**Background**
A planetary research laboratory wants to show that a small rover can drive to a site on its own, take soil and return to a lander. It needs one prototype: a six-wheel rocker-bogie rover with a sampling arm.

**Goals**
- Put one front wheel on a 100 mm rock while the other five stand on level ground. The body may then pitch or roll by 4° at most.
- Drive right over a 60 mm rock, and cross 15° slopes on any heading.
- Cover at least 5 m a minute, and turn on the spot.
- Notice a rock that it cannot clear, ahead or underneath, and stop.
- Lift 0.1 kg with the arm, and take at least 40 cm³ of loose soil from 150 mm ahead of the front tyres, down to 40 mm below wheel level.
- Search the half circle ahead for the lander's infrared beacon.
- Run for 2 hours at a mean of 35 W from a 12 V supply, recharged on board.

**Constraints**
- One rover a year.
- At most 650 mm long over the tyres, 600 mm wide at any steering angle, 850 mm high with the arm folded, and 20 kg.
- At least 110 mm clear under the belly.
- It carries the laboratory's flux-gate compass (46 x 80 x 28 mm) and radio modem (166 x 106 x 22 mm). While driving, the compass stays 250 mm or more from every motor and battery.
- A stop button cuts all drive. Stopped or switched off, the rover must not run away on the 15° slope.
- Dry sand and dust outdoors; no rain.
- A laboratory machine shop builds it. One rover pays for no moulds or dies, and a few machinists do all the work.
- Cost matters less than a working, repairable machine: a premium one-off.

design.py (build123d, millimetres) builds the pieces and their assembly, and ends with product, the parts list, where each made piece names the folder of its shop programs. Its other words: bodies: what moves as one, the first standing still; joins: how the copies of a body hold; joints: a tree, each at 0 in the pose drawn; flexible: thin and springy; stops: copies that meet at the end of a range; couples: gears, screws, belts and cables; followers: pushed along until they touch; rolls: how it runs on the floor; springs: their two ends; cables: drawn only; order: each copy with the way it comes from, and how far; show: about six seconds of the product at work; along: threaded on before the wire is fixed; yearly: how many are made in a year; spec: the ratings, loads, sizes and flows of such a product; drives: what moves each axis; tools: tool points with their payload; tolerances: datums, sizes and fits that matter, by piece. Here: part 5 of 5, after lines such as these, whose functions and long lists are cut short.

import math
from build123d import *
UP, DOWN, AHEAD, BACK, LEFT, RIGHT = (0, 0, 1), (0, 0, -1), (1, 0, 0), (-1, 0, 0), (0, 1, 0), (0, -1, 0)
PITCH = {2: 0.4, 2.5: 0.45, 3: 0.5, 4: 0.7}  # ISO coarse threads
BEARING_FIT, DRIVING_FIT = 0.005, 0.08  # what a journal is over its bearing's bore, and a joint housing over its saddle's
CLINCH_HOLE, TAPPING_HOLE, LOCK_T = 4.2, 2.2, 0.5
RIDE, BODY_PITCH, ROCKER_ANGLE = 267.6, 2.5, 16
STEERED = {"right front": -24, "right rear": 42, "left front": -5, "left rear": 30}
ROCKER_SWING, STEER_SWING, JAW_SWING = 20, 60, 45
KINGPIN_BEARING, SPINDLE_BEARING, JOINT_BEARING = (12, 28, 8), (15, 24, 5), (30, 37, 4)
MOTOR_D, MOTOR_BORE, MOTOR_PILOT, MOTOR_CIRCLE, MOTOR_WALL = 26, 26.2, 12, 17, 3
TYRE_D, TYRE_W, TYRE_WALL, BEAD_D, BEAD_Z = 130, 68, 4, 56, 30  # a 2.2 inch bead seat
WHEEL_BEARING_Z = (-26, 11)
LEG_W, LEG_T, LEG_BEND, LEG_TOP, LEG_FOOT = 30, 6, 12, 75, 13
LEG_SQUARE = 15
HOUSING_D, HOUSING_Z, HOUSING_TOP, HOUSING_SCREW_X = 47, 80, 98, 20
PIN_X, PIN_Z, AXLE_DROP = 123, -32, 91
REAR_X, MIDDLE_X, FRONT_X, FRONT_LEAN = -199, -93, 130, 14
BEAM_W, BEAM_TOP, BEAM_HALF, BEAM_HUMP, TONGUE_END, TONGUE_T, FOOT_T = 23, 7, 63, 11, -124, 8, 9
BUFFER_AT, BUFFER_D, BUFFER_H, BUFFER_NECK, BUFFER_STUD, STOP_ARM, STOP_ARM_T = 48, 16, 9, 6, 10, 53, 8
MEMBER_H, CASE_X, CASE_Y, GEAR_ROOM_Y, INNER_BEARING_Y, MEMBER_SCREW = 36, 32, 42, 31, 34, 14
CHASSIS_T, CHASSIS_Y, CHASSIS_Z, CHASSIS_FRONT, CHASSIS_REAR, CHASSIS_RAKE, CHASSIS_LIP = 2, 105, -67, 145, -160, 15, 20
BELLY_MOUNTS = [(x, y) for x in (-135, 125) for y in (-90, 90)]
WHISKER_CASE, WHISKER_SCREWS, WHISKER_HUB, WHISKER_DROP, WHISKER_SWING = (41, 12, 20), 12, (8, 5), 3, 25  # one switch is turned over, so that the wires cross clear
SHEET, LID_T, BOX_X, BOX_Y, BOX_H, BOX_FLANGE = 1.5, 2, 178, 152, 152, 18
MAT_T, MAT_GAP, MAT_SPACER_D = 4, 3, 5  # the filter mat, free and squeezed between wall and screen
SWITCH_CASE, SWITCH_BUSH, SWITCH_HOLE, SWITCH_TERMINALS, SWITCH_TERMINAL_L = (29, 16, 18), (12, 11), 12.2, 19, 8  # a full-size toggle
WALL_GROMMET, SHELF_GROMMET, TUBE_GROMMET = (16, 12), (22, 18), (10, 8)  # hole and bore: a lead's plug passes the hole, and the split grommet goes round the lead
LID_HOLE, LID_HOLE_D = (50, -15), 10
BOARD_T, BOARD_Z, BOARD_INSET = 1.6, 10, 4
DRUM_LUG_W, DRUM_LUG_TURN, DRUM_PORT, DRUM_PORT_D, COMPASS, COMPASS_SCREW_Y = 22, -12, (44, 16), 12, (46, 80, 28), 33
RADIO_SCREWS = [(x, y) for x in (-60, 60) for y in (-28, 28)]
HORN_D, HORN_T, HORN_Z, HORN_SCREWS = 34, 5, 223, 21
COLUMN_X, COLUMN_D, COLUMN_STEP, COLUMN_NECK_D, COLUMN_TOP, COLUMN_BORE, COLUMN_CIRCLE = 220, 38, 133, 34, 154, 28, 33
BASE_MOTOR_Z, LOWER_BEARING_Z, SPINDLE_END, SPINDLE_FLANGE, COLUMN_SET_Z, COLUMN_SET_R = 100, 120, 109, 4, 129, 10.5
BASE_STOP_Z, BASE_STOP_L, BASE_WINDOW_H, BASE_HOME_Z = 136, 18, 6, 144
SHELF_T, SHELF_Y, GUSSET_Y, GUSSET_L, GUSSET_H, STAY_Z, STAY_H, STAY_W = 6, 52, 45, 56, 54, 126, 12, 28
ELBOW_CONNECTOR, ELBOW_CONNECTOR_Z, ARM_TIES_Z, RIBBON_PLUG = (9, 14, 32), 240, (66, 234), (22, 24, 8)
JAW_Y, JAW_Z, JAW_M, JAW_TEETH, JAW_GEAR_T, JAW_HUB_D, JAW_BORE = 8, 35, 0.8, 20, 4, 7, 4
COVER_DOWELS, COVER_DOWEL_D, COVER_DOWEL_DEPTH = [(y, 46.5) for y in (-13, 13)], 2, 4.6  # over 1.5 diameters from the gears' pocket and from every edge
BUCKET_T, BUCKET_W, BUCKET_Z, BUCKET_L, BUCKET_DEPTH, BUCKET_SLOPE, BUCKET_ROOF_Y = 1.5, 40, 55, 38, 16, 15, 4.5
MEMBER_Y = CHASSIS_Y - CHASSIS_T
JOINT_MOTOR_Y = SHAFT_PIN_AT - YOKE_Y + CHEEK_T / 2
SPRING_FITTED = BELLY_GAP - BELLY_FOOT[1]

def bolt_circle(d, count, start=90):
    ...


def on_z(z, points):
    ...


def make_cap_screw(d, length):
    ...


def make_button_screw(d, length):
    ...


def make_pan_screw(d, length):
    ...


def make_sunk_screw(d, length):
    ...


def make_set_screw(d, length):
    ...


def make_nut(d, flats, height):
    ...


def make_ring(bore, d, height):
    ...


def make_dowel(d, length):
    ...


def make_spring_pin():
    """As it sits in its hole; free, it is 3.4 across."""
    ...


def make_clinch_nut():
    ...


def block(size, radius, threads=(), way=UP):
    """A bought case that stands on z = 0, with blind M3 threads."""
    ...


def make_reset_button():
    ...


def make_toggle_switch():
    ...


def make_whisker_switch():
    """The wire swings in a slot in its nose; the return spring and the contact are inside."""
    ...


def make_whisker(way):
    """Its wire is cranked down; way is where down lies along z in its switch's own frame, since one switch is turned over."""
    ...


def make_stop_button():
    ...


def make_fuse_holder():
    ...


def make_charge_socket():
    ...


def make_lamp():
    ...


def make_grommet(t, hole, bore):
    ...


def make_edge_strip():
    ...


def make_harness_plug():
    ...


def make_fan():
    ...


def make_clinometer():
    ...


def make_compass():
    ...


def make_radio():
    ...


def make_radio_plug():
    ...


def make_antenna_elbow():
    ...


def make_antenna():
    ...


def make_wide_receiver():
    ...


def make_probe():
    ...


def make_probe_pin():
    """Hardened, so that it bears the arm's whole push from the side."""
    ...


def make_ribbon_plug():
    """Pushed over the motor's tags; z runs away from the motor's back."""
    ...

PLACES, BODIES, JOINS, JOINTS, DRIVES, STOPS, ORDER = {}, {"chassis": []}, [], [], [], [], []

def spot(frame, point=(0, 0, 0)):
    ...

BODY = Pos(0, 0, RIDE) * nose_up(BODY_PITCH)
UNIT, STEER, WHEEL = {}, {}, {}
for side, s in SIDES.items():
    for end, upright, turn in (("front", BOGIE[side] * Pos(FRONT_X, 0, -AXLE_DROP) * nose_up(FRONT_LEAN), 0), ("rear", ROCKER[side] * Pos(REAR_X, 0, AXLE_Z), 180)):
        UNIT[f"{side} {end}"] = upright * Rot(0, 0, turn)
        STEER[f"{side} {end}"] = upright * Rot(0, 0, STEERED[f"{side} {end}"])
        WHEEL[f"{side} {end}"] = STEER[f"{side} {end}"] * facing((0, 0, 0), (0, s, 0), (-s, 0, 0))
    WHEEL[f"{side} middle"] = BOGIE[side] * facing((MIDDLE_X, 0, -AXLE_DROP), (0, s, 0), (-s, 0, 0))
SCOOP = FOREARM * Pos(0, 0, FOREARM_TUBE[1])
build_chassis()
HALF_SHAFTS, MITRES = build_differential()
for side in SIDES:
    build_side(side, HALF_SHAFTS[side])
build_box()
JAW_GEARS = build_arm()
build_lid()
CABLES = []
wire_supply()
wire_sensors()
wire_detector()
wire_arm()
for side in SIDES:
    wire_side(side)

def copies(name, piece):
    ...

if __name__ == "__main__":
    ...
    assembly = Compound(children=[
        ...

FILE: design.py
        *copies("Main switch", make_toggle_switch()),  # Main switch
        *copies("Whisker switch", make_whisker_switch()),  # Whisker switch
        *copies("Right whisker", make_whisker(-1)),  # Right whisker
        *copies("Left whisker", make_whisker(1)),  # Left whisker
        *copies("Stop button", make_stop_button()),  # Stop button
        *copies("Reset button", make_reset_button()),  # Reset button
        *copies("Fuse holder", make_fuse_holder()),  # Fuse holder
        *copies("Charge socket", make_charge_socket()),  # Charge socket
        *copies("Panel nut M22", make_nut(22, 26, 3)),  # Panel nut M22
        *copies("Panel nut M12", make_nut(12, 15, 3)),  # Panel nut M12
        *copies("Panel nut M8", make_nut(8, 11, 2)),  # Panel nut M8
        *copies("Panel nut M7", make_nut(7, 10, 2)),  # Panel nut M7
        *copies("Lamp", make_lamp()),  # Lamp
        *copies("Wall grommet", make_grommet(SHEET, *WALL_GROMMET)),  # Wall grommet
        *copies("Shelf grommet", make_grommet(SHELF_T, *SHELF_GROMMET)),  # Shelf grommet
        *copies("Tube grommet", make_grommet(3.2, *TUBE_GROMMET)),  # Tube grommet
        *copies("Lid plug", make_grommet(LID_T, LID_HOLE_D, 0)),  # Lid plug
        *copies("Mat spacer", make_ring(3.2, MAT_SPACER_D, MAT_GAP)),  # Mat spacer
        *copies("Edge strip", make_edge_strip()),  # Edge strip
        *copies("Harness plug", make_harness_plug()),  # Harness plug
        *copies("Elbow connector", block(ELBOW_CONNECTOR, 1)),  # Elbow connector
        *copies("Ribbon plug", make_ribbon_plug()),  # Ribbon plug
        *copies("Fan", make_fan()),  # Fan
        *copies("Clinometer", make_clinometer()),  # Clinometer
        *copies("Compass", make_compass()),  # Compass
        *copies("Radio", make_radio()),  # Radio
        *copies("Radio plug", make_radio_plug()),  # Radio plug
        *copies("Antenna elbow", make_antenna_elbow()),  # Antenna elbow
        *copies("Antenna", make_antenna()),  # Antenna
        *copies("Wide receiver", make_wide_receiver()),  # Wide receiver
        *copies("Narrow receiver", make_dowel(9.8, 18)),  # Narrow receiver
        *copies("Soil probe", make_probe()),  # Soil probe
        *copies("Soil probe pin", make_probe_pin()),  # Soil probe pin
        *copies("Clinch nut", make_clinch_nut()),  # Clinch nut
        *copies("Standoff", make_ring(3, CLINCH_HOLE, BOARD_Z)),  # Standoff
        *copies("Washer M4", make_ring(4.3, 9, 0.8)),  # Washer M4
        *copies("Tapping screw", make_pan_screw(2.9, 9.5)),  # Tapping screw
        *copies("Cone screw, thread lock", make_cap_screw(4, 8)),  # Cone screw, thread lock
        *copies("Brass screw M3x8", make_pan_screw(3, 8)),  # Brass screw M3x8
        *copies("Brass screw M3x16", make_pan_screw(3, 16)),  # Brass screw M3x16
        *copies("Button screw M3x6", make_button_screw(3, 6)),  # Button screw M3x6
        *copies("Button screw M3x8, thread lock", make_button_screw(3, 8)),  # Button screw M3x8, thread lock
        *copies("Button screw M3x10, thread lock", make_button_screw(3, 10)),  # Button screw M3x10, thread lock
        *copies("Button screw M3x12, thread lock", make_button_screw(3, 12)),  # Button screw M3x12, thread lock
        *copies("Button screw M4x10", make_button_screw(4, 10)),  # Button screw M4x10
        *copies("Button screw M4x12, thread lock", make_button_screw(4, 12)),  # Button screw M4x12, thread lock
        *copies("Cap screw M2x8", make_cap_screw(2, 8)),  # Cap screw M2x8
        *copies("Cap screw M2x8, thread lock", make_cap_screw(2, 8)),  # Cap screw M2x8, thread lock
        *copies("Cap screw M2x16, thread lock", make_cap_screw(2, 16)),  # Cap screw M2x16, thread lock
        *copies("Cap screw M2.5x8, thread lock", make_cap_screw(2.5, 8)),  # Cap screw M2.5x8, thread lock
        *copies("Cap screw M2.5x10, thread lock", make_cap_screw(2.5, 10)),  # Cap screw M2.5x10, thread lock
        *copies("Cap screw M3x8", make_cap_screw(3, 8)),  # Cap screw M3x8
        *copies("Cap screw M3x10, thread lock", make_cap_screw(3, 10)),  # Cap screw M3x10, thread lock
        *copies("Cap screw M3x12", make_cap_screw(3, 12)),  # Cap screw M3x12
        *copies("Cap screw M3x25", make_cap_screw(3, 25)),  # Cap screw M3x25
        *copies("Cap screw M3x25, thread lock", make_cap_screw(3, 25)),  # Cap screw M3x25, thread lock
        *copies("Cap screw M4x12, thread lock", make_cap_screw(4, 12)),  # Cap screw M4x12, thread lock
        *copies("Cap screw M4x20, thread lock", make_cap_screw(4, 20)),  # Cap screw M4x20, thread lock
        *copies("Cap screw M4x30", make_cap_screw(4, 30)),  # Cap screw M4x30
        *copies("Countersunk screw M3x8, thread lock", make_sunk_screw(3, 8)),  # Countersunk screw M3x8, thread lock
        *copies("Countersunk screw M3x12, thread lock", make_sunk_screw(3, 12)),  # Countersunk screw M3x12, thread lock
        *copies("Countersunk screw M4x14, thread lock", make_sunk_screw(4, 14)),  # Countersunk screw M4x14, thread lock
        *copies("Pan screw M2x5, thread lock", make_pan_screw(2, 5)),  # Pan screw M2x5, thread lock
        *copies("Pan screw M2x12, thread lock", make_pan_screw(2, 12)),  # Pan screw M2x12, thread lock
        *copies("Pan screw M2x20, thread lock", make_pan_screw(2, 20)),  # Pan screw M2x20, thread lock
        *copies("Pan screw M3x6", make_pan_screw(3, 6)),  # Pan screw M3x6
        *copies("Pan screw M3x8", make_pan_screw(3, 8)),  # Pan screw M3x8
        *copies("Pan screw M3x10", make_pan_screw(3, 10)),  # Pan screw M3x10
        *copies("Pan screw M3x12", make_pan_screw(3, 12)),  # Pan screw M3x12
        *copies("Pan screw M3x35", make_pan_screw(3, 35)),  # Pan screw M3x35
        *copies("Set screw M4x5, thread lock", make_set_screw(4, 5)),  # Set screw M4x5, thread lock
        *copies("Set screw M4x8, thread lock", make_set_screw(4, 8)),  # Set screw M4x8, thread lock
        *copies("Spring pin 3x32", make_spring_pin()),  # Spring pin 3x32
        *copies("Dowel 2x8", make_dowel(COVER_DOWEL_D, 8)),  # Dowel 2x8
        *copies("Dowel 3x14", make_dowel(3, 14)),  # Dowel 3x14
        *copies("Dowel 3x16", make_dowel(3, 16)),  # Dowel 3x16
        *copies("Dowel 3x18", make_dowel(3, 18)),  # Dowel 3x18
        *copies("Dowel 3x20", make_dowel(3, 20)),  # Dowel 3x20
        *copies("Dowel 4x14", make_dowel(4, 14)),  # Dowel 4x14
        *copies("Dowel 5x18", make_dowel(5, BASE_STOP_L)),  # Dowel 5x18
        *copies("Dowel 5x20", make_dowel(5, 20)),  # Dowel 5x20
        *copies("Dowel 5x40", make_dowel(5, 40)),  # Dowel 5x40
        *copies("Dowel 8x12", make_dowel(8, 12)),  # Dowel 8x12
    ])


def made(folder, material, finish):
    return {"folder": folder, "material": material, "finish": finish}


def bought(name, finish, material, grams, threads=None):
    return {"bought": name, "finish": finish, "material": material, "grams": grams, **({"threads": threads} if threads else {})}


def held(datums, bores, within=0.03):
    """Bearing seats are H7 and run true to the datums."""
    return {"general": "ISO 2768-mK", "datums": datums, "features": [{"at": at, "size": "H7", "position": within, "ra": 1.6} for at in bores]}


def driven(mm):
    return {"roll": mm, **{wheel: round(math.degrees(2 * mm / TYRE_D), 1) for wheel in WHEELS if wheel != LEVEL_WHEEL}}


def female(d, points, way, depth, pitch=None):
    return [{"male": False, "d": d, "pitch": pitch or PITCH[d], "from": list(p), "to": [a + depth * b for a, b in zip(p, way)]} for p in points]


def male(d, start, end, pitch=None):
    return [{"male": True, "d": d, "pitch": pitch or PITCH[d], "from": [0, 0, start], "to": [0, 0, end]}]


ALLOY, BENT_ALLOY, STAINLESS, SHAFT_STEEL = "aluminium 6061-T6", "aluminium 5052-H32", "stainless steel 303", "stainless steel 420"
BARE, POLISHED, STEEL, BOARD = "aluminium", "polished aluminium", "stainless steel", "green plastic"
GOLD, GREY, BLACKENED = "#b8975a anodised aluminium", "#8f9094 anodised aluminium", "#1c1c1e anodised aluminium"
CLEAR_ANODISED = "#c9cacc anodised aluminium"
WHITE, BLACK, TAN = "#eeeadf plastic", "black plastic", "#a8946a plastic"
A2 = {"finish": STEEL, "material": "stainless steel 304"}
TYRE = "pin-tread model truck tyre 130 x 68 with foam insert"
WHEEL_MOTOR = "DC motor 12 V 5 W with planetary gearbox 26 mm, 411:1, 15 rpm, 4 N m"
ARM_MOTOR = "DC motor 12 V 6 W with encoder and planetary gearbox 26 mm, 1526:1, 3.5 rpm, 6.2 N m"
BIG_SERVO = "steel-geared servo 45 x 23 x 44 with potentiometer, 6 V, 4 N m at its 2.5 A limit"
STANDARD_SERVO = "standard servo 40 x 20 x 37 with potentiometer and disc horn, 6 V, 0.3 N m"
SMALL_SERVO = "metal-geared mini servo 30 x 13 x 27 with potentiometer, 6 V, 0.5 N m"
MODEM = "radio modem 9600 baud with elbow and whip antenna, 5 V 1 W"
PUSH_SWITCH = "panel plunger switch 7 mm, 24 V 1 A, tripping at 0.8 of its 3 mm"
PROBE = "plunger contact switch with a hardened 3 mm pin, on an M3 stud, 24 V 50 mA, tripping at 1 of its 6 mm"
WHISKER_SWITCH = "limit switch with wire whisker, cranked in the shop, and return spring, 24 V 1 A, tripping at 10 of its 25 degrees"
FACE_THREADS = female(2.5, on_z(0, bolt_circle(MOTOR_CIRCLE, 3)), DOWN, 6)
HOUSING_SEAT = ((JOINT_BEARING[0] + DRIVING_FIT) / 2, 0, 0)
WHEELS, LEVEL_WHEEL = [f"{corner} wheel" for corner in WHEEL], "left front wheel"
STRAIGHT = {f"{corner} steering": -angle for corner, angle in STEERED.items()}
OTHER_TILT = {"right rocker": -2 * ROCKER_ANGLE, "right bogie": 14, "left bogie": 14}

product = {
    "name": "Rocky III six-wheel rocker-bogie rover with sampling arm",
    "yearly": 1,
    "pieces": {
        "Rim": made("rim", ALLOY, BARE),
        "Motor sleeve": made("motor_sleeve", ALLOY, BARE),
        "Motor cap": made("motor_cap", "phenolic laminate", TAN),
        "Encoder cap": made("encoder_cap", "phenolic laminate", TAN),
        "Dust ring": made("dust_ring", "felt", "grey felt"),
        "Drive hub": made("drive_hub", ALLOY, BARE),
        "Hub cone": made("hub_cone", ALLOY, POLISHED),
        "Wheel leg": made("wheel_leg", BENT_ALLOY, BARE),
        "Kingpin": made("kingpin", SHAFT_STEEL, STEEL),
        "Kingpin spacer": made("kingpin_spacer", ALLOY, BARE),
        "Front steering housing": made("front_steering_housing", ALLOY, BARE),
        "Rear steering housing": made("rear_steering_housing", ALLOY, BARE),
        "Servo mount": made("servo_mount", ALLOY, BARE),
        "Coupling": made("coupling", ALLOY, BARE),
        "Outer arch": made("outer_arch", ALLOY, GREY),
        "Inner arch": made("inner_arch", ALLOY, GREY),
        "Arch spacer": made("arch_spacer", ALLOY, BARE),
        "Right extension": made("right_extension", ALLOY, BARE),
        "Left extension": made("left_extension", ALLOY, BARE),
        "Stop block": made("stop_block", ALLOY, BARE),
        "Clamp bar": made("clamp_bar", ALLOY, BARE),
        "Bogie beam": made("bogie_beam", ALLOY, BARE),
        "Bogie spacer": made("bogie_spacer", STAINLESS, STEEL),
        "Bogie pin": made("bogie_pin", STAINLESS, STEEL),
        "Cross member": made("cross_member", ALLOY, BARE),
        "Half shaft": made("half_shaft", SHAFT_STEEL, STEEL),
        "Idler shaft": made("idler_shaft", STAINLESS, STEEL),
        "Chassis": made("chassis", BENT_ALLOY, GREY),
        "Belly plate": made("belly_plate", BENT_ALLOY, GREY),
        "Belly post": made("belly_post", STAINLESS, STEEL),
        "Belly spring": made("belly_spring", "stainless steel 304", STEEL),
        "Battery hatch": made("battery_hatch", BENT_ALLOY, BARE),
        "Battery strap": made("battery_strap", BENT_ALLOY, BARE),
        "Gusset": made("gusset", ALLOY, BARE),
        "Arm shelf": made("arm_shelf", ALLOY, BARE),
        "Box body": made("box_body", BENT_ALLOY, GOLD),
        "Front wall": made("front_wall", BENT_ALLOY, GOLD),
        "Rear wall": made("rear_wall", BENT_ALLOY, GOLD),
        "Lid": made("lid", BENT_ALLOY, GOLD),
        "Vent screen": made("vent_screen", BENT_ALLOY, BLACKENED),
        "Filter mat": made("filter_mat", "foam", "black foam"),
        "Wheel driver board": made("wheel_driver_board", "FR4", BOARD),
        "Arm driver board": made("arm_driver_board", "FR4", BOARD),
        "Power board": made("power_board", "FR4", BOARD),
        "Processor board": made("processor_board", "FR4", BOARD),
        "Mast": made("mast", "PVC", WHITE),
        "Foot socket": made("foot_socket", "PVC", WHITE),
        "Head socket": made("head_socket", "PVC", WHITE),
        "Mast bracket": made("mast_bracket", BENT_ALLOY, CLEAR_ANODISED),
        "Drum base": made("drum_base", "PVC", WHITE),
        "Drum ring": made("drum_ring", "PVC", WHITE),
        "Drum lid": made("drum_lid", "PVC", WHITE),
        "Detector bracket": made("detector_bracket", BENT_ALLOY, BARE),
        "Detector stem": made("detector_stem", ALLOY, BARE),
        "Detector head": made("detector_head", "PA12", BLACK),
        "Motor plate": made("motor_plate", ALLOY, BARE),
        "Column": made("column", ALLOY, BARE),
        "Column stay": made("column_stay", ALLOY, BARE),
        "Spindle": made("spindle", ALLOY, BARE),
        "Bearing spacer": made("bearing_spacer", ALLOY, BARE),
        "Shoulder saddle": made("shoulder_saddle", ALLOY, BLACKENED),
        "Elbow saddle": made("elbow_saddle", ALLOY, BARE),
        "Joint housing": made("joint_housing", ALLOY, BLACKENED),
        "Drive cheek": made("drive_cheek", ALLOY, BARE),
        "Bearing cheek": made("bearing_cheek", ALLOY, BARE),
        "Yoke plate": made("yoke_plate", ALLOY, BARE),
        "Shoulder plug": made("shoulder_plug", ALLOY, BARE),
        "Elbow plug": made("elbow_plug", ALLOY, BARE),
        "Upper arm": made("upper_arm", ALLOY, BARE),
        "Forearm root": made("forearm_root", ALLOY, BARE),
        "Forearm": made("forearm", ALLOY, BARE),
        "Scoop plug": made("scoop_plug", ALLOY, BARE),
        "Scoop frame": made("scoop_frame", ALLOY, BARE),
        "Gear cover": made("gear_cover", ALLOY, BLACKENED),
        "Servo gear": made("servo_gear", "brass C360", "brass"),
        "Jaw gear": made("jaw_gear", "brass C360", "brass"),
        "Jaw arm": made("jaw_arm", ALLOY, CLEAR_ANODISED),
        "Jaw": made("jaw", BENT_ALLOY, BARE),
        "Jaw cheek": made("jaw_cheek", BENT_ALLOY, BARE),
        "Jaw side": made("jaw_side", BENT_ALLOY, BARE),
        "Tyre": bought(TYRE, "#26221f rubber", "rubber", 140),
        "Foam insert": bought(TYRE, "grey foam", "foam", 12),
        "Wheel gearmotor": bought(WHEEL_MOTOR, "#8a7a58 paint", "steel", 165, FACE_THREADS),
        "Wheel gearmotor shaft": bought(WHEEL_MOTOR, STEEL, "steel", 18),
        "Counting gearmotor": bought(WHEEL_MOTOR + " with encoder", "#8a7a58 paint", "steel", 175, FACE_THREADS),
        "Counting gearmotor shaft": bought(WHEEL_MOTOR + " with encoder", STEEL, "steel", 18),
        "Arm gearmotor": bought(ARM_MOTOR, "black paint", "steel", 190, FACE_THREADS),
        "Arm gearmotor shaft": bought(ARM_MOTOR, STEEL, "steel", 18),
        "Steering servo": bought(BIG_SERVO, BLACK, "PA6", 80),
        "Steering servo spline": bought(BIG_SERVO, STEEL, "steel", 5),
        "Detector servo": bought(STANDARD_SERVO, BLACK, "PA6", 42),
        "Detector servo horn": bought(STANDARD_SERVO, BLACK, "aluminium", 12, female(2, on_z(3 + HORN_T, bolt_circle(HORN_SCREWS, 2, 0)), DOWN, HORN_T)),
        "Jaw servo": bought(SMALL_SERVO, BLACK, "PA6", 20),
        "Jaw servo spline": bought(SMALL_SERVO, STEEL, "steel", 2),
        "Mitre gear": bought("mitre gear, module 1.5, 20 hardened teeth, bore 12", "blackened steel", "steel C45", 36),
        "Bearing 6806 inner ring": bought("sealed ball bearing 6806-2RS 30x42x7", STEEL, "bearing steel 100Cr6", 9),
        "Bearing 6806 outer ring": bought("sealed ball bearing 6806-2RS 30x42x7", STEEL, "bearing steel 100Cr6", 17),
        "Bearing 688 inner ring": {"bought": "BEARING 688"},
        "Bearing 688 outer ring": {"bought": "BEARING 688"},
        "Bearing 6001 inner ring": {"bought": "BEARING 6001"},
        "Bearing 6001 outer ring": {"bought": "BEARING 6001"},
        "Bearing 6901 inner ring": {"bought": "BEARING 6901"},
        "Bearing 6901 outer ring": {"bought": "BEARING 6901"},
        "Bearing 6802 inner ring": {"bought": "BEARING 6802"},
        "Bearing 6802 outer ring": {"bought": "BEARING 6802"},
        "Bearing 6706 inner ring": bought("sealed ball bearing 6706-2RS 30x37x4", STEEL, "bearing steel 100Cr6", 3),
        "Bearing 6706 outer ring": bought("sealed ball bearing 6706-2RS 30x37x4", STEEL, "bearing steel 100Cr6", 5),
        "Circlip 12": {**bought("circlip DIN 471 12", "blackened steel", "spring steel", 0.5), "flexible": True},
        "Circlip 15": {**bought("circlip DIN 471 15", "blackened steel", "spring steel", 0.7), "flexible": True},
        "Circlip 30": {**bought("circlip DIN 471 30", "blackened steel", "spring steel", 3.3), "flexible": True},
        "E-clip": {"bought": "DIN6799 4"},
        "Shim 8": bought("shim washer 8 x 10.5 x 0.5", STEEL, "stainless steel 304", 0.2),
        "Bogie buffer": bought("buffer 16 x 9 on an M4 stud, with reed switch 24 V 0.5 A", "#ece6d6 plastic", "PA6", 5, male(4, 0, BUFFER_STUD)),
        "Magnet": {"bought": "MAGNET 6x3"},
        "Home magnet": {"bought": "MAGNET 4x2"},
        "Home switch": bought("Hall switch 4 x 15 with lead, 5 V, closing at 8 mT", STEEL, "stainless steel 304", 1.5),
        "Cable tie": {**bought("cable tie 3.6 x 140", WHITE, "PA6", 0.4), "flexible": True},
        "Lead tie": {**bought("cable tie 2.5 x 140", WHITE, "PA6", 0.3), "flexible": True},
        "Connector tie": {**bought("cable tie 2.5 x 140", WHITE, "PA6", 0.3), "flexible": True},
        **{f"{place} tie": {**bought("cable tie 2.5 x 100", WHITE, "PA6", 0.2), "flexible": True} for place in ("Leg", "Post", "Arch", "Extension", "Stop", "Loom")},
        "Lead clip": bought("screw-on P-clip for a 2 mm lead", BLACK, "PA6", 0.1),
        "Battery": bought("lithium iron phosphate battery 6.4 V 10 Ah, 94 x 151 x 34, of six 26650 cells, with protection board 20 A for two in series", "dark grey plastic", "ABS", 700),
        "Battery pad": bought("self-adhesive EPDM foam tape 20 x 6", "black foam", "foam", 2),
        "Link fuse": bought("panel fuse holder with fuse 20 A", BLACK, "PA6", 8, male(12, 0, -10, 1)),
        "Lock nut M3": {"bought": "ISO10511 M3", **A2},
        "Nut M2": {"bought": "ISO4032 M2", **A2},
        "Lock washer M3": bought("toothed lock washer DIN 6798 A 3.2", STEEL, "stainless steel 304", 0.05),
        "Lock washer M4": bought("toothed lock washer DIN 6798 A 4.3", STEEL, "stainless steel 304", 0.1),
        "Belly switch": bought(PUSH_SWITCH, BLACK, "PA6", 2.5, male(7, 0, 6, 0.75)),
        "Belly switch plunger": bought(PUSH_SWITCH, BLACK, "PA6", 0.3),
        "Main switch": bought("panel toggle switch 12 mm with screw terminals, 24 V 20 A", STEEL, "PA6", 26, male(SWITCH_BUSH[0], 0, SWITCH_BUSH[1], 1)),
        "Whisker switch": bought(WHISKER_SWITCH, STEEL, "PA6", 16, female(3, [(0, 0, k * WHISKER_SCREWS / 2) for k in (-1, 1)], AHEAD, 7)),
        "Right whisker": bought(WHISKER_SWITCH, STEEL, "stainless spring steel 301", 10),
        "Left whisker": bought(WHISKER_SWITCH, STEEL, "stainless spring steel 301", 10),
        "Stop button": bought("latching emergency stop button 22 mm, 24 V 10 A", "#c0281e plastic", "PA6", 28, male(22, 0, -10, 1)),
        "Reset button": bought("panel push button 7 mm, 24 V 1 A", "#3f5f9e plastic", "PA6", 3, male(7, 0, 6, 0.75)),
        "Fuse holder": bought("panel fuse holder with fuse 15 A", BLACK, "PA6", 8, male(12, 0, -10, 1)),
        "Charge socket": {"bought": "JACK 5.5x2.1"},
        "Panel nut M22": bought("panel nut M22 x 1", STEEL, "brass", 5.2, female(22, [(0, 0, 0)], UP, 3, 1)),
        "Panel nut M12": bought("panel nut M12 x 1", STEEL, "brass", 2.1, female(12, [(0, 0, 0)], UP, 3, 1)),
        "Panel nut M8": bought("panel nut M8 x 1", STEEL, "brass", 0.9, female(8, [(0, 0, 0)], UP, 2, 1)),
        "Panel nut M7": bought("panel nut M7 x 0.75", STEEL, "brass", 0.8, female(7, [(0, 0, 0)], UP, 2, 0.75)),
        "Lamp": {"bought": "LED 5", "finish": "#3a1512 plastic"},
        "Wall grommet": bought("split grommet for a 16 mm hole in 1.5 mm sheet", "black rubber", "rubber", 0.7),
        "Shelf grommet": bought("split grommet for a 22 mm hole in 6 mm plate", "black rubber", "rubber", 1.8),
        "Tube grommet": bought("split grommet for a 10 mm hole in a 3 mm wall", "black rubber", "rubber", 0.4),
        "Lid plug": bought("blind grommet for a 10 mm hole in 2 mm sheet", "black rubber", "rubber", 0.6),
        "Mat spacer": bought("spacer sleeve 3.2 x 5 x 3", "brass", "brass", 0.3),
        "Edge strip": bought("EPDM edge strip for 1.5 mm sheet, 200 long", "black rubber", "rubber", 1.5),
        "Harness plug": bought("keyed 20-way panel connector with its plug, 5 A", "#ece6d6 plastic", "PA6", 18),
        "Elbow connector": bought("keyed 8-way in-line connector with its plug, 3 A", "#ece6d6 plastic", "PA6", 4),
        "Ribbon plug": bought("keyed ribbon plug for a 26 mm motor with encoder, 2 A", "#ece6d6 plastic", "PA6", 4),
        "Fan": bought("fan 60 x 60 x 20, 12 V 1 W", BLACK, "PA6", 45),
        "Clinometer": bought("clinometer sensor 5 V, 60 degrees each way", BLACK, "PA6", 55),
        "Compass": bought("flux-gate compass sensor 5 V 40 mA", "dark grey plastic", "ABS", 70, female(3, on_z(0, bolt_circle(2 * COMPASS_SCREW_Y, 2)), UP, 7)),
        "Radio": bought(MODEM, "#b5ae98 paint", "aluminium", 280, female(3, on_z(0, RADIO_SCREWS), UP, 7)),
        "Radio plug": bought("DE-9 plug in its hood", BLACK, "ABS", 15),
        "Antenna elbow": bought(MODEM, "brass", "brass", 7),
        "Antenna": bought(MODEM, BLACK, "PA6", 8),
        "Wide receiver": bought("wide-angle infrared receiver module 5 V", "#1a1216 plastic", "PC", 12),
        "Narrow receiver": bought("narrow-angle infrared receiver module 5 V", "#1a1216 plastic", "PC", 2),
        "Soil probe": bought(PROBE, STEEL, "stainless steel 304", 2.5, male(3, 0, -4.5)),
        "Soil probe pin": bought(PROBE, STEEL, SHAFT_STEEL, 1.6),
        "Clinch nut": {"bought": "CLINCH M3"},
        "Standoff": {"bought": "STANDOFF M3x10"},
        "Washer M4": {"bought": "ISO7089 M4"},
        "Tapping screw": {"bought": "TAPPING 2.9x9.5", **A2},
        "Cone screw, thread lock": {"bought": "ISO4762 M4x8", "finish": "blackened steel"},
        "Brass screw M3x8": {"bought": "ISO7045 M3x8", "finish": "brass", "material": "brass"},
        "Brass screw M3x16": {"bought": "ISO7045 M3x16", "finish": "brass", "material": "brass"},
        "Button screw M3x6": {"bought": "ISO7380 M3x6", **A2},
        "Button screw M3x8, thread lock": {"bought": "ISO7380 M3x8", **A2},
        "Button screw M3x10, thread lock": {"bought": "ISO7380 M3x10", **A2},
        "Button screw M3x12, thread lock": {"bought": "ISO7380 M3x12", **A2},
        "Button screw M4x10": {"bought": "ISO7380 M4x10", **A2},
        "Button screw M4x12, thread lock": {"bought": "ISO7380 M4x12", **A2},
        "Cap screw M2x8": {"bought": "ISO4762 M2x8", **A2},
        "Cap screw M2x8, thread lock": {"bought": "ISO4762 M2x8", **A2},
        "Cap screw M2x16, thread lock": {"bought": "ISO4762 M2x16", **A2},
        "Cap screw M2.5x8, thread lock": {"bought": "ISO4762 M2.5x8", **A2},
        "Cap screw M2.5x10, thread lock": {"bought": "ISO4762 M2.5x10", **A2},
        "Cap screw M3x8": {"bought": "ISO4762 M3x8", **A2},
        "Cap screw M3x10, thread lock": {"bought": "ISO4762 M3x10", **A2},
        "Cap screw M3x12": {"bought": "ISO4762 M3x12", **A2},
        "Cap screw M3x25": {"bought": "ISO4762 M3x25", **A2},
        "Cap screw M3x25, thread lock": {"bought": "ISO4762 M3x25", **A2},
        "Cap screw M4x12, thread lock": {"bought": "ISO4762 M4x12", **A2},
        "Cap screw M4x20, thread lock": {"bought": "ISO4762 M4x20", **A2},
        "Cap screw M4x30": {"bought": "ISO4762 M4x30", **A2},
        "Countersunk screw M3x8, thread lock": {"bought": "ISO10642 M3x8", **A2},
        "Countersunk screw M3x12, thread lock": {"bought": "ISO10642 M3x12", **A2},
        "Countersunk screw M4x14, thread lock": {"bought": "ISO10642 M4x14", **A2},
        "Pan screw M2x5, thread lock": {"bought": "ISO7045 M2x5", **A2},
        "Pan screw M2x12, thread lock": {"bought": "ISO7045 M2x12", **A2},
        "Pan screw M2x20, thread lock": {"bought": "ISO7045 M2x20", **A2},
        "Pan screw M3x6": {"bought": "ISO7045 M3x6", **A2},
        "Pan screw M3x8": {"bought": "ISO7045 M3x8", **A2},
        "Pan screw M3x10": {"bought": "ISO7045 M3x10", **A2},
        "Pan screw M3x12": {"bought": "ISO7045 M3x12", **A2},
        "Pan screw M3x35": {"bought": "ISO7045 M3x35", **A2},
        "Set screw M4x5, thread lock": {"bought": "ISO4026 M4x5", **A2},
        "Set screw M4x8, thread lock": {"bought": "ISO4026 M4x8", **A2},
        "Spring pin 3x32": bought("slotted spring pin ISO 8752 3x32", "blackened steel", "spring steel", 1.1),
        "Dowel 2x8": {"bought": "ISO2338 2x8"},
        "Dowel 3x14": bought("hardened dowel pin ISO 8734 3x14", STEEL, SHAFT_STEEL, 0.8),
        "Dowel 3x16": bought("hardened dowel pin ISO 8734 3x16", STEEL, SHAFT_STEEL, 0.9),
        "Dowel 3x18": bought("hardened dowel pin ISO 8734 3x18", STEEL, SHAFT_STEEL, 1.0),
        "Dowel 3x20": bought("hardened dowel pin ISO 8734 3x20", STEEL, SHAFT_STEEL, 1.1),
        "Dowel 4x14": bought("hardened dowel pin ISO 8734 4x14", STEEL, SHAFT_STEEL, 1.4),
        "Dowel 5x18": bought("hardened dowel pin ISO 8734 5x18", STEEL, SHAFT_STEEL, 2.8),
        "Dowel 5x20": {"bought": "ISO2338 5x20"},
        "Dowel 5x40": bought("hardened dowel pin ISO 8734 5x40", STEEL, SHAFT_STEEL, 6.1),
        "Dowel 8x12": {"bought": "ISO2338 8x12"},
    },
    "bodies": BODIES,
    "joins": JOINS,
    "joints": JOINTS,
    "stops": STOPS,
    "couples": [
        {"follows": "front idler", "drive": "right rocker", "ratio": -1, "between": [MITRES["front"], MITRES["right"]]},
        {"follows": "rear idler", "drive": "right rocker", "ratio": -1, "between": [MITRES["rear"], MITRES["right"]]},
        {"follows": "left rocker", "drive": "front idler", "ratio": 1, "between": [MITRES["left"], MITRES["front"]]},
        {"follows": "right jaw", "drive": "left jaw", "ratio": 1, "between": [JAW_GEARS["right"], JAW_GEARS["left"]]},
    ],
    "followers": [{"joint": "belly switch", "between": ["Belly switch plunger-1", "Belly plate-1"], "toward": -1}],
    "springs": [{"copy": f"Belly spring-{k + 1}", "from": ["chassis", spot(BODY, (*p, CHASSIS_Z))], "to": ["belly", spot(BODY, (*p, CHASSIS_Z - SPRING_FITTED))]} for k, p in enumerate(BELLY_MOUNTS)],
    "drives": DRIVES,
    "rolls": {"along": [1, 0, 0], "wheels": [[LEVEL_WHEEL, name] for name in BODIES[LEVEL_WHEEL] if name.startswith("Tyre")]},
    "tools": [{"on": "Jaw-2", "at": spot(SCOOP, (0, JAW_Y, BUCKET_Z + BUCKET_L)), "payload_kg": 0.1}],
    # Rails: two 6.4 V 10 Ah batteries, with a 20 A fuse in their link, give 12 V through the 15 A panel fuse and the main switch to the power board's "battery" plug.
    #   Live with the main switch: 12 V fans, 0.2 A, on a 1 A fuse; the stop loop, 0.3 A, and the 5 V logic converter, 1 A, on a 2 A fuse.
    #   Charging: the socket's 3 A fuse and diode are on the power board, and a lead of their own takes them to the battery's side of the main switch; so the rover charges switched off.
    #   12 V motors: through a 16 A relay and then two transistors, which close slowly and so spare its contact the inrush; each driver board has a 5 A fuse.
    #   6 V steering: a 5 A converter for each side, behind the relay, straight to that side's harness plug; 2.5 A for each servo. 6 V jaw and detector: a 3 A converter, 1.6 A.
    #   The processor steers and drives in turn at full torque, so the battery gives 8 A at most; with every motor at its limit at once it would give 15 A.
    # The stop button, the watchdog or a low battery drops the relay and the transistors, and only the reset button pulls them in again.
    #   The processor reads the latch, the battery, and the rail before and behind the transistors, and so finds a contact that has welded.
    # Each wheel driver board runs one side's three motors, at 1.2 A each at most; the processor reads each current, and switches off a wheel that stalls for two seconds.
    #   The arm driver board runs base, shoulder and elbow, at 0.5 A each at most. No motor has a mechanical brake: relays on the driver boards short all nine.
    #   Their coils hang on the stop loop, by the three "brake" leads, and not on the motor rail: they drop with the main relay, whatever the motors feed back.
    #   The encoders of the middle wheels and the arm share their motors' cables, and pass through the driver boards to five counters on the processor board.
    # Processor board: "right" and "left" carry that side's servo pulses and bogie switches to its harness plug; every other lead has the plug of its own name:
    #   the arm's three home switches, jaw and pan servos, probe, whiskers, belly switch, clinometers, compass, both receivers, lamps and radio.
    "cables": CABLES,
    "order": ORDER,
    "show": [
        {"move": {**driven(160), **OTHER_TILT, **STRAIGHT, "detector": -70}, "seconds": 1.6},
        {"move": {**driven(320), **{joint: 0 for joint in (*OTHER_TILT, *STRAIGHT)}, "detector": 60}, "seconds": 1.6},
        {"move": {"shoulder": 60, "elbow": -55, "left jaw": JAW_SWING, "detector": 0}, "seconds": 1},
        {"move": {"shoulder": 110, "elbow": -60}, "seconds": 0.8},
        {"move": {"left jaw": 0}, "seconds": 0.6},
        {"move": {"shoulder": 20, "elbow": -10, "arm base": 45}, "seconds": 1},
        {"move": {"shoulder": 0, "elbow": 0, "arm base": 0}, "seconds": 0.6},
    ],
    "tolerances": {
        **{f"{end} steering housing": held([(0, HOUSING_D / 2 - 5, HOUSING_TOP), (0, 0, HOUSING_TOP - 2)], bores=[(0, 0, HOUSING_TOP - 2)]) for end in ("Front", "Rear")},
        "Bogie beam": held([(MIDDLE_X + LEG_SQUARE, 0, LEG_TOP - AXLE_DROP), (0, BEAM_W / 2 - 2, 0)], bores=[(0, k * (BEAM_W / 2 - 2), 0) for k in (-1, 1)]),
        "Cross member": held([(0, MEMBER_Y, MEMBER_H / 2 - 1), (0, MEMBER_Y - 4, 0)], bores=[(0, k * y, 0) for k in (-1, 1) for y in (MEMBER_Y - 4, INNER_BEARING_Y + 3)]),
        "Rim": held([(BEAD_D / 2 - 1.5, 0, BEAD_Z), (0, 0, WHEEL_BEARING_Z[1] + 3)], bores=[(0, 0, z + 3) for z in WHEEL_BEARING_Z]),
        "Joint housing": {"general": "ISO 2768-mK", "datums": [(MOTOR_PILOT / 2 + 1, 0, JOINT_MOTOR_Y), HOUSING_SEAT], "features": [{"at": HOUSING_SEAT, "size": "js7"}]},
        **{f"{joint} saddle": {"general": "ISO 2768-mK", "features": [{"at": (0, 0, 0), "size": "H7"}]} for joint in ("Shoulder", "Elbow")},
        "together": [["Half shaft", "Clamp bar"], ["Kingpin", "Coupling"], ["Scoop frame", "Gear cover"], ["Outer arch", "Inner arch"],
                     *[[arch, between] for arch in ("Outer arch", "Inner arch") for between in ("Right extension", "Left extension", "Stop block")]],
        "Column": held([(COLUMN_CIRCLE / 2, 0, 0), (0, 0, COLUMN_TOP - 3)], bores=[(0, 0, COLUMN_TOP - 3), (0, 0, BASE_MOTOR_Z)], within=0.05),
    },
    "spec": {"grams": 16000, "volts": 12, "watts": 35, "run_hours": 2},
}
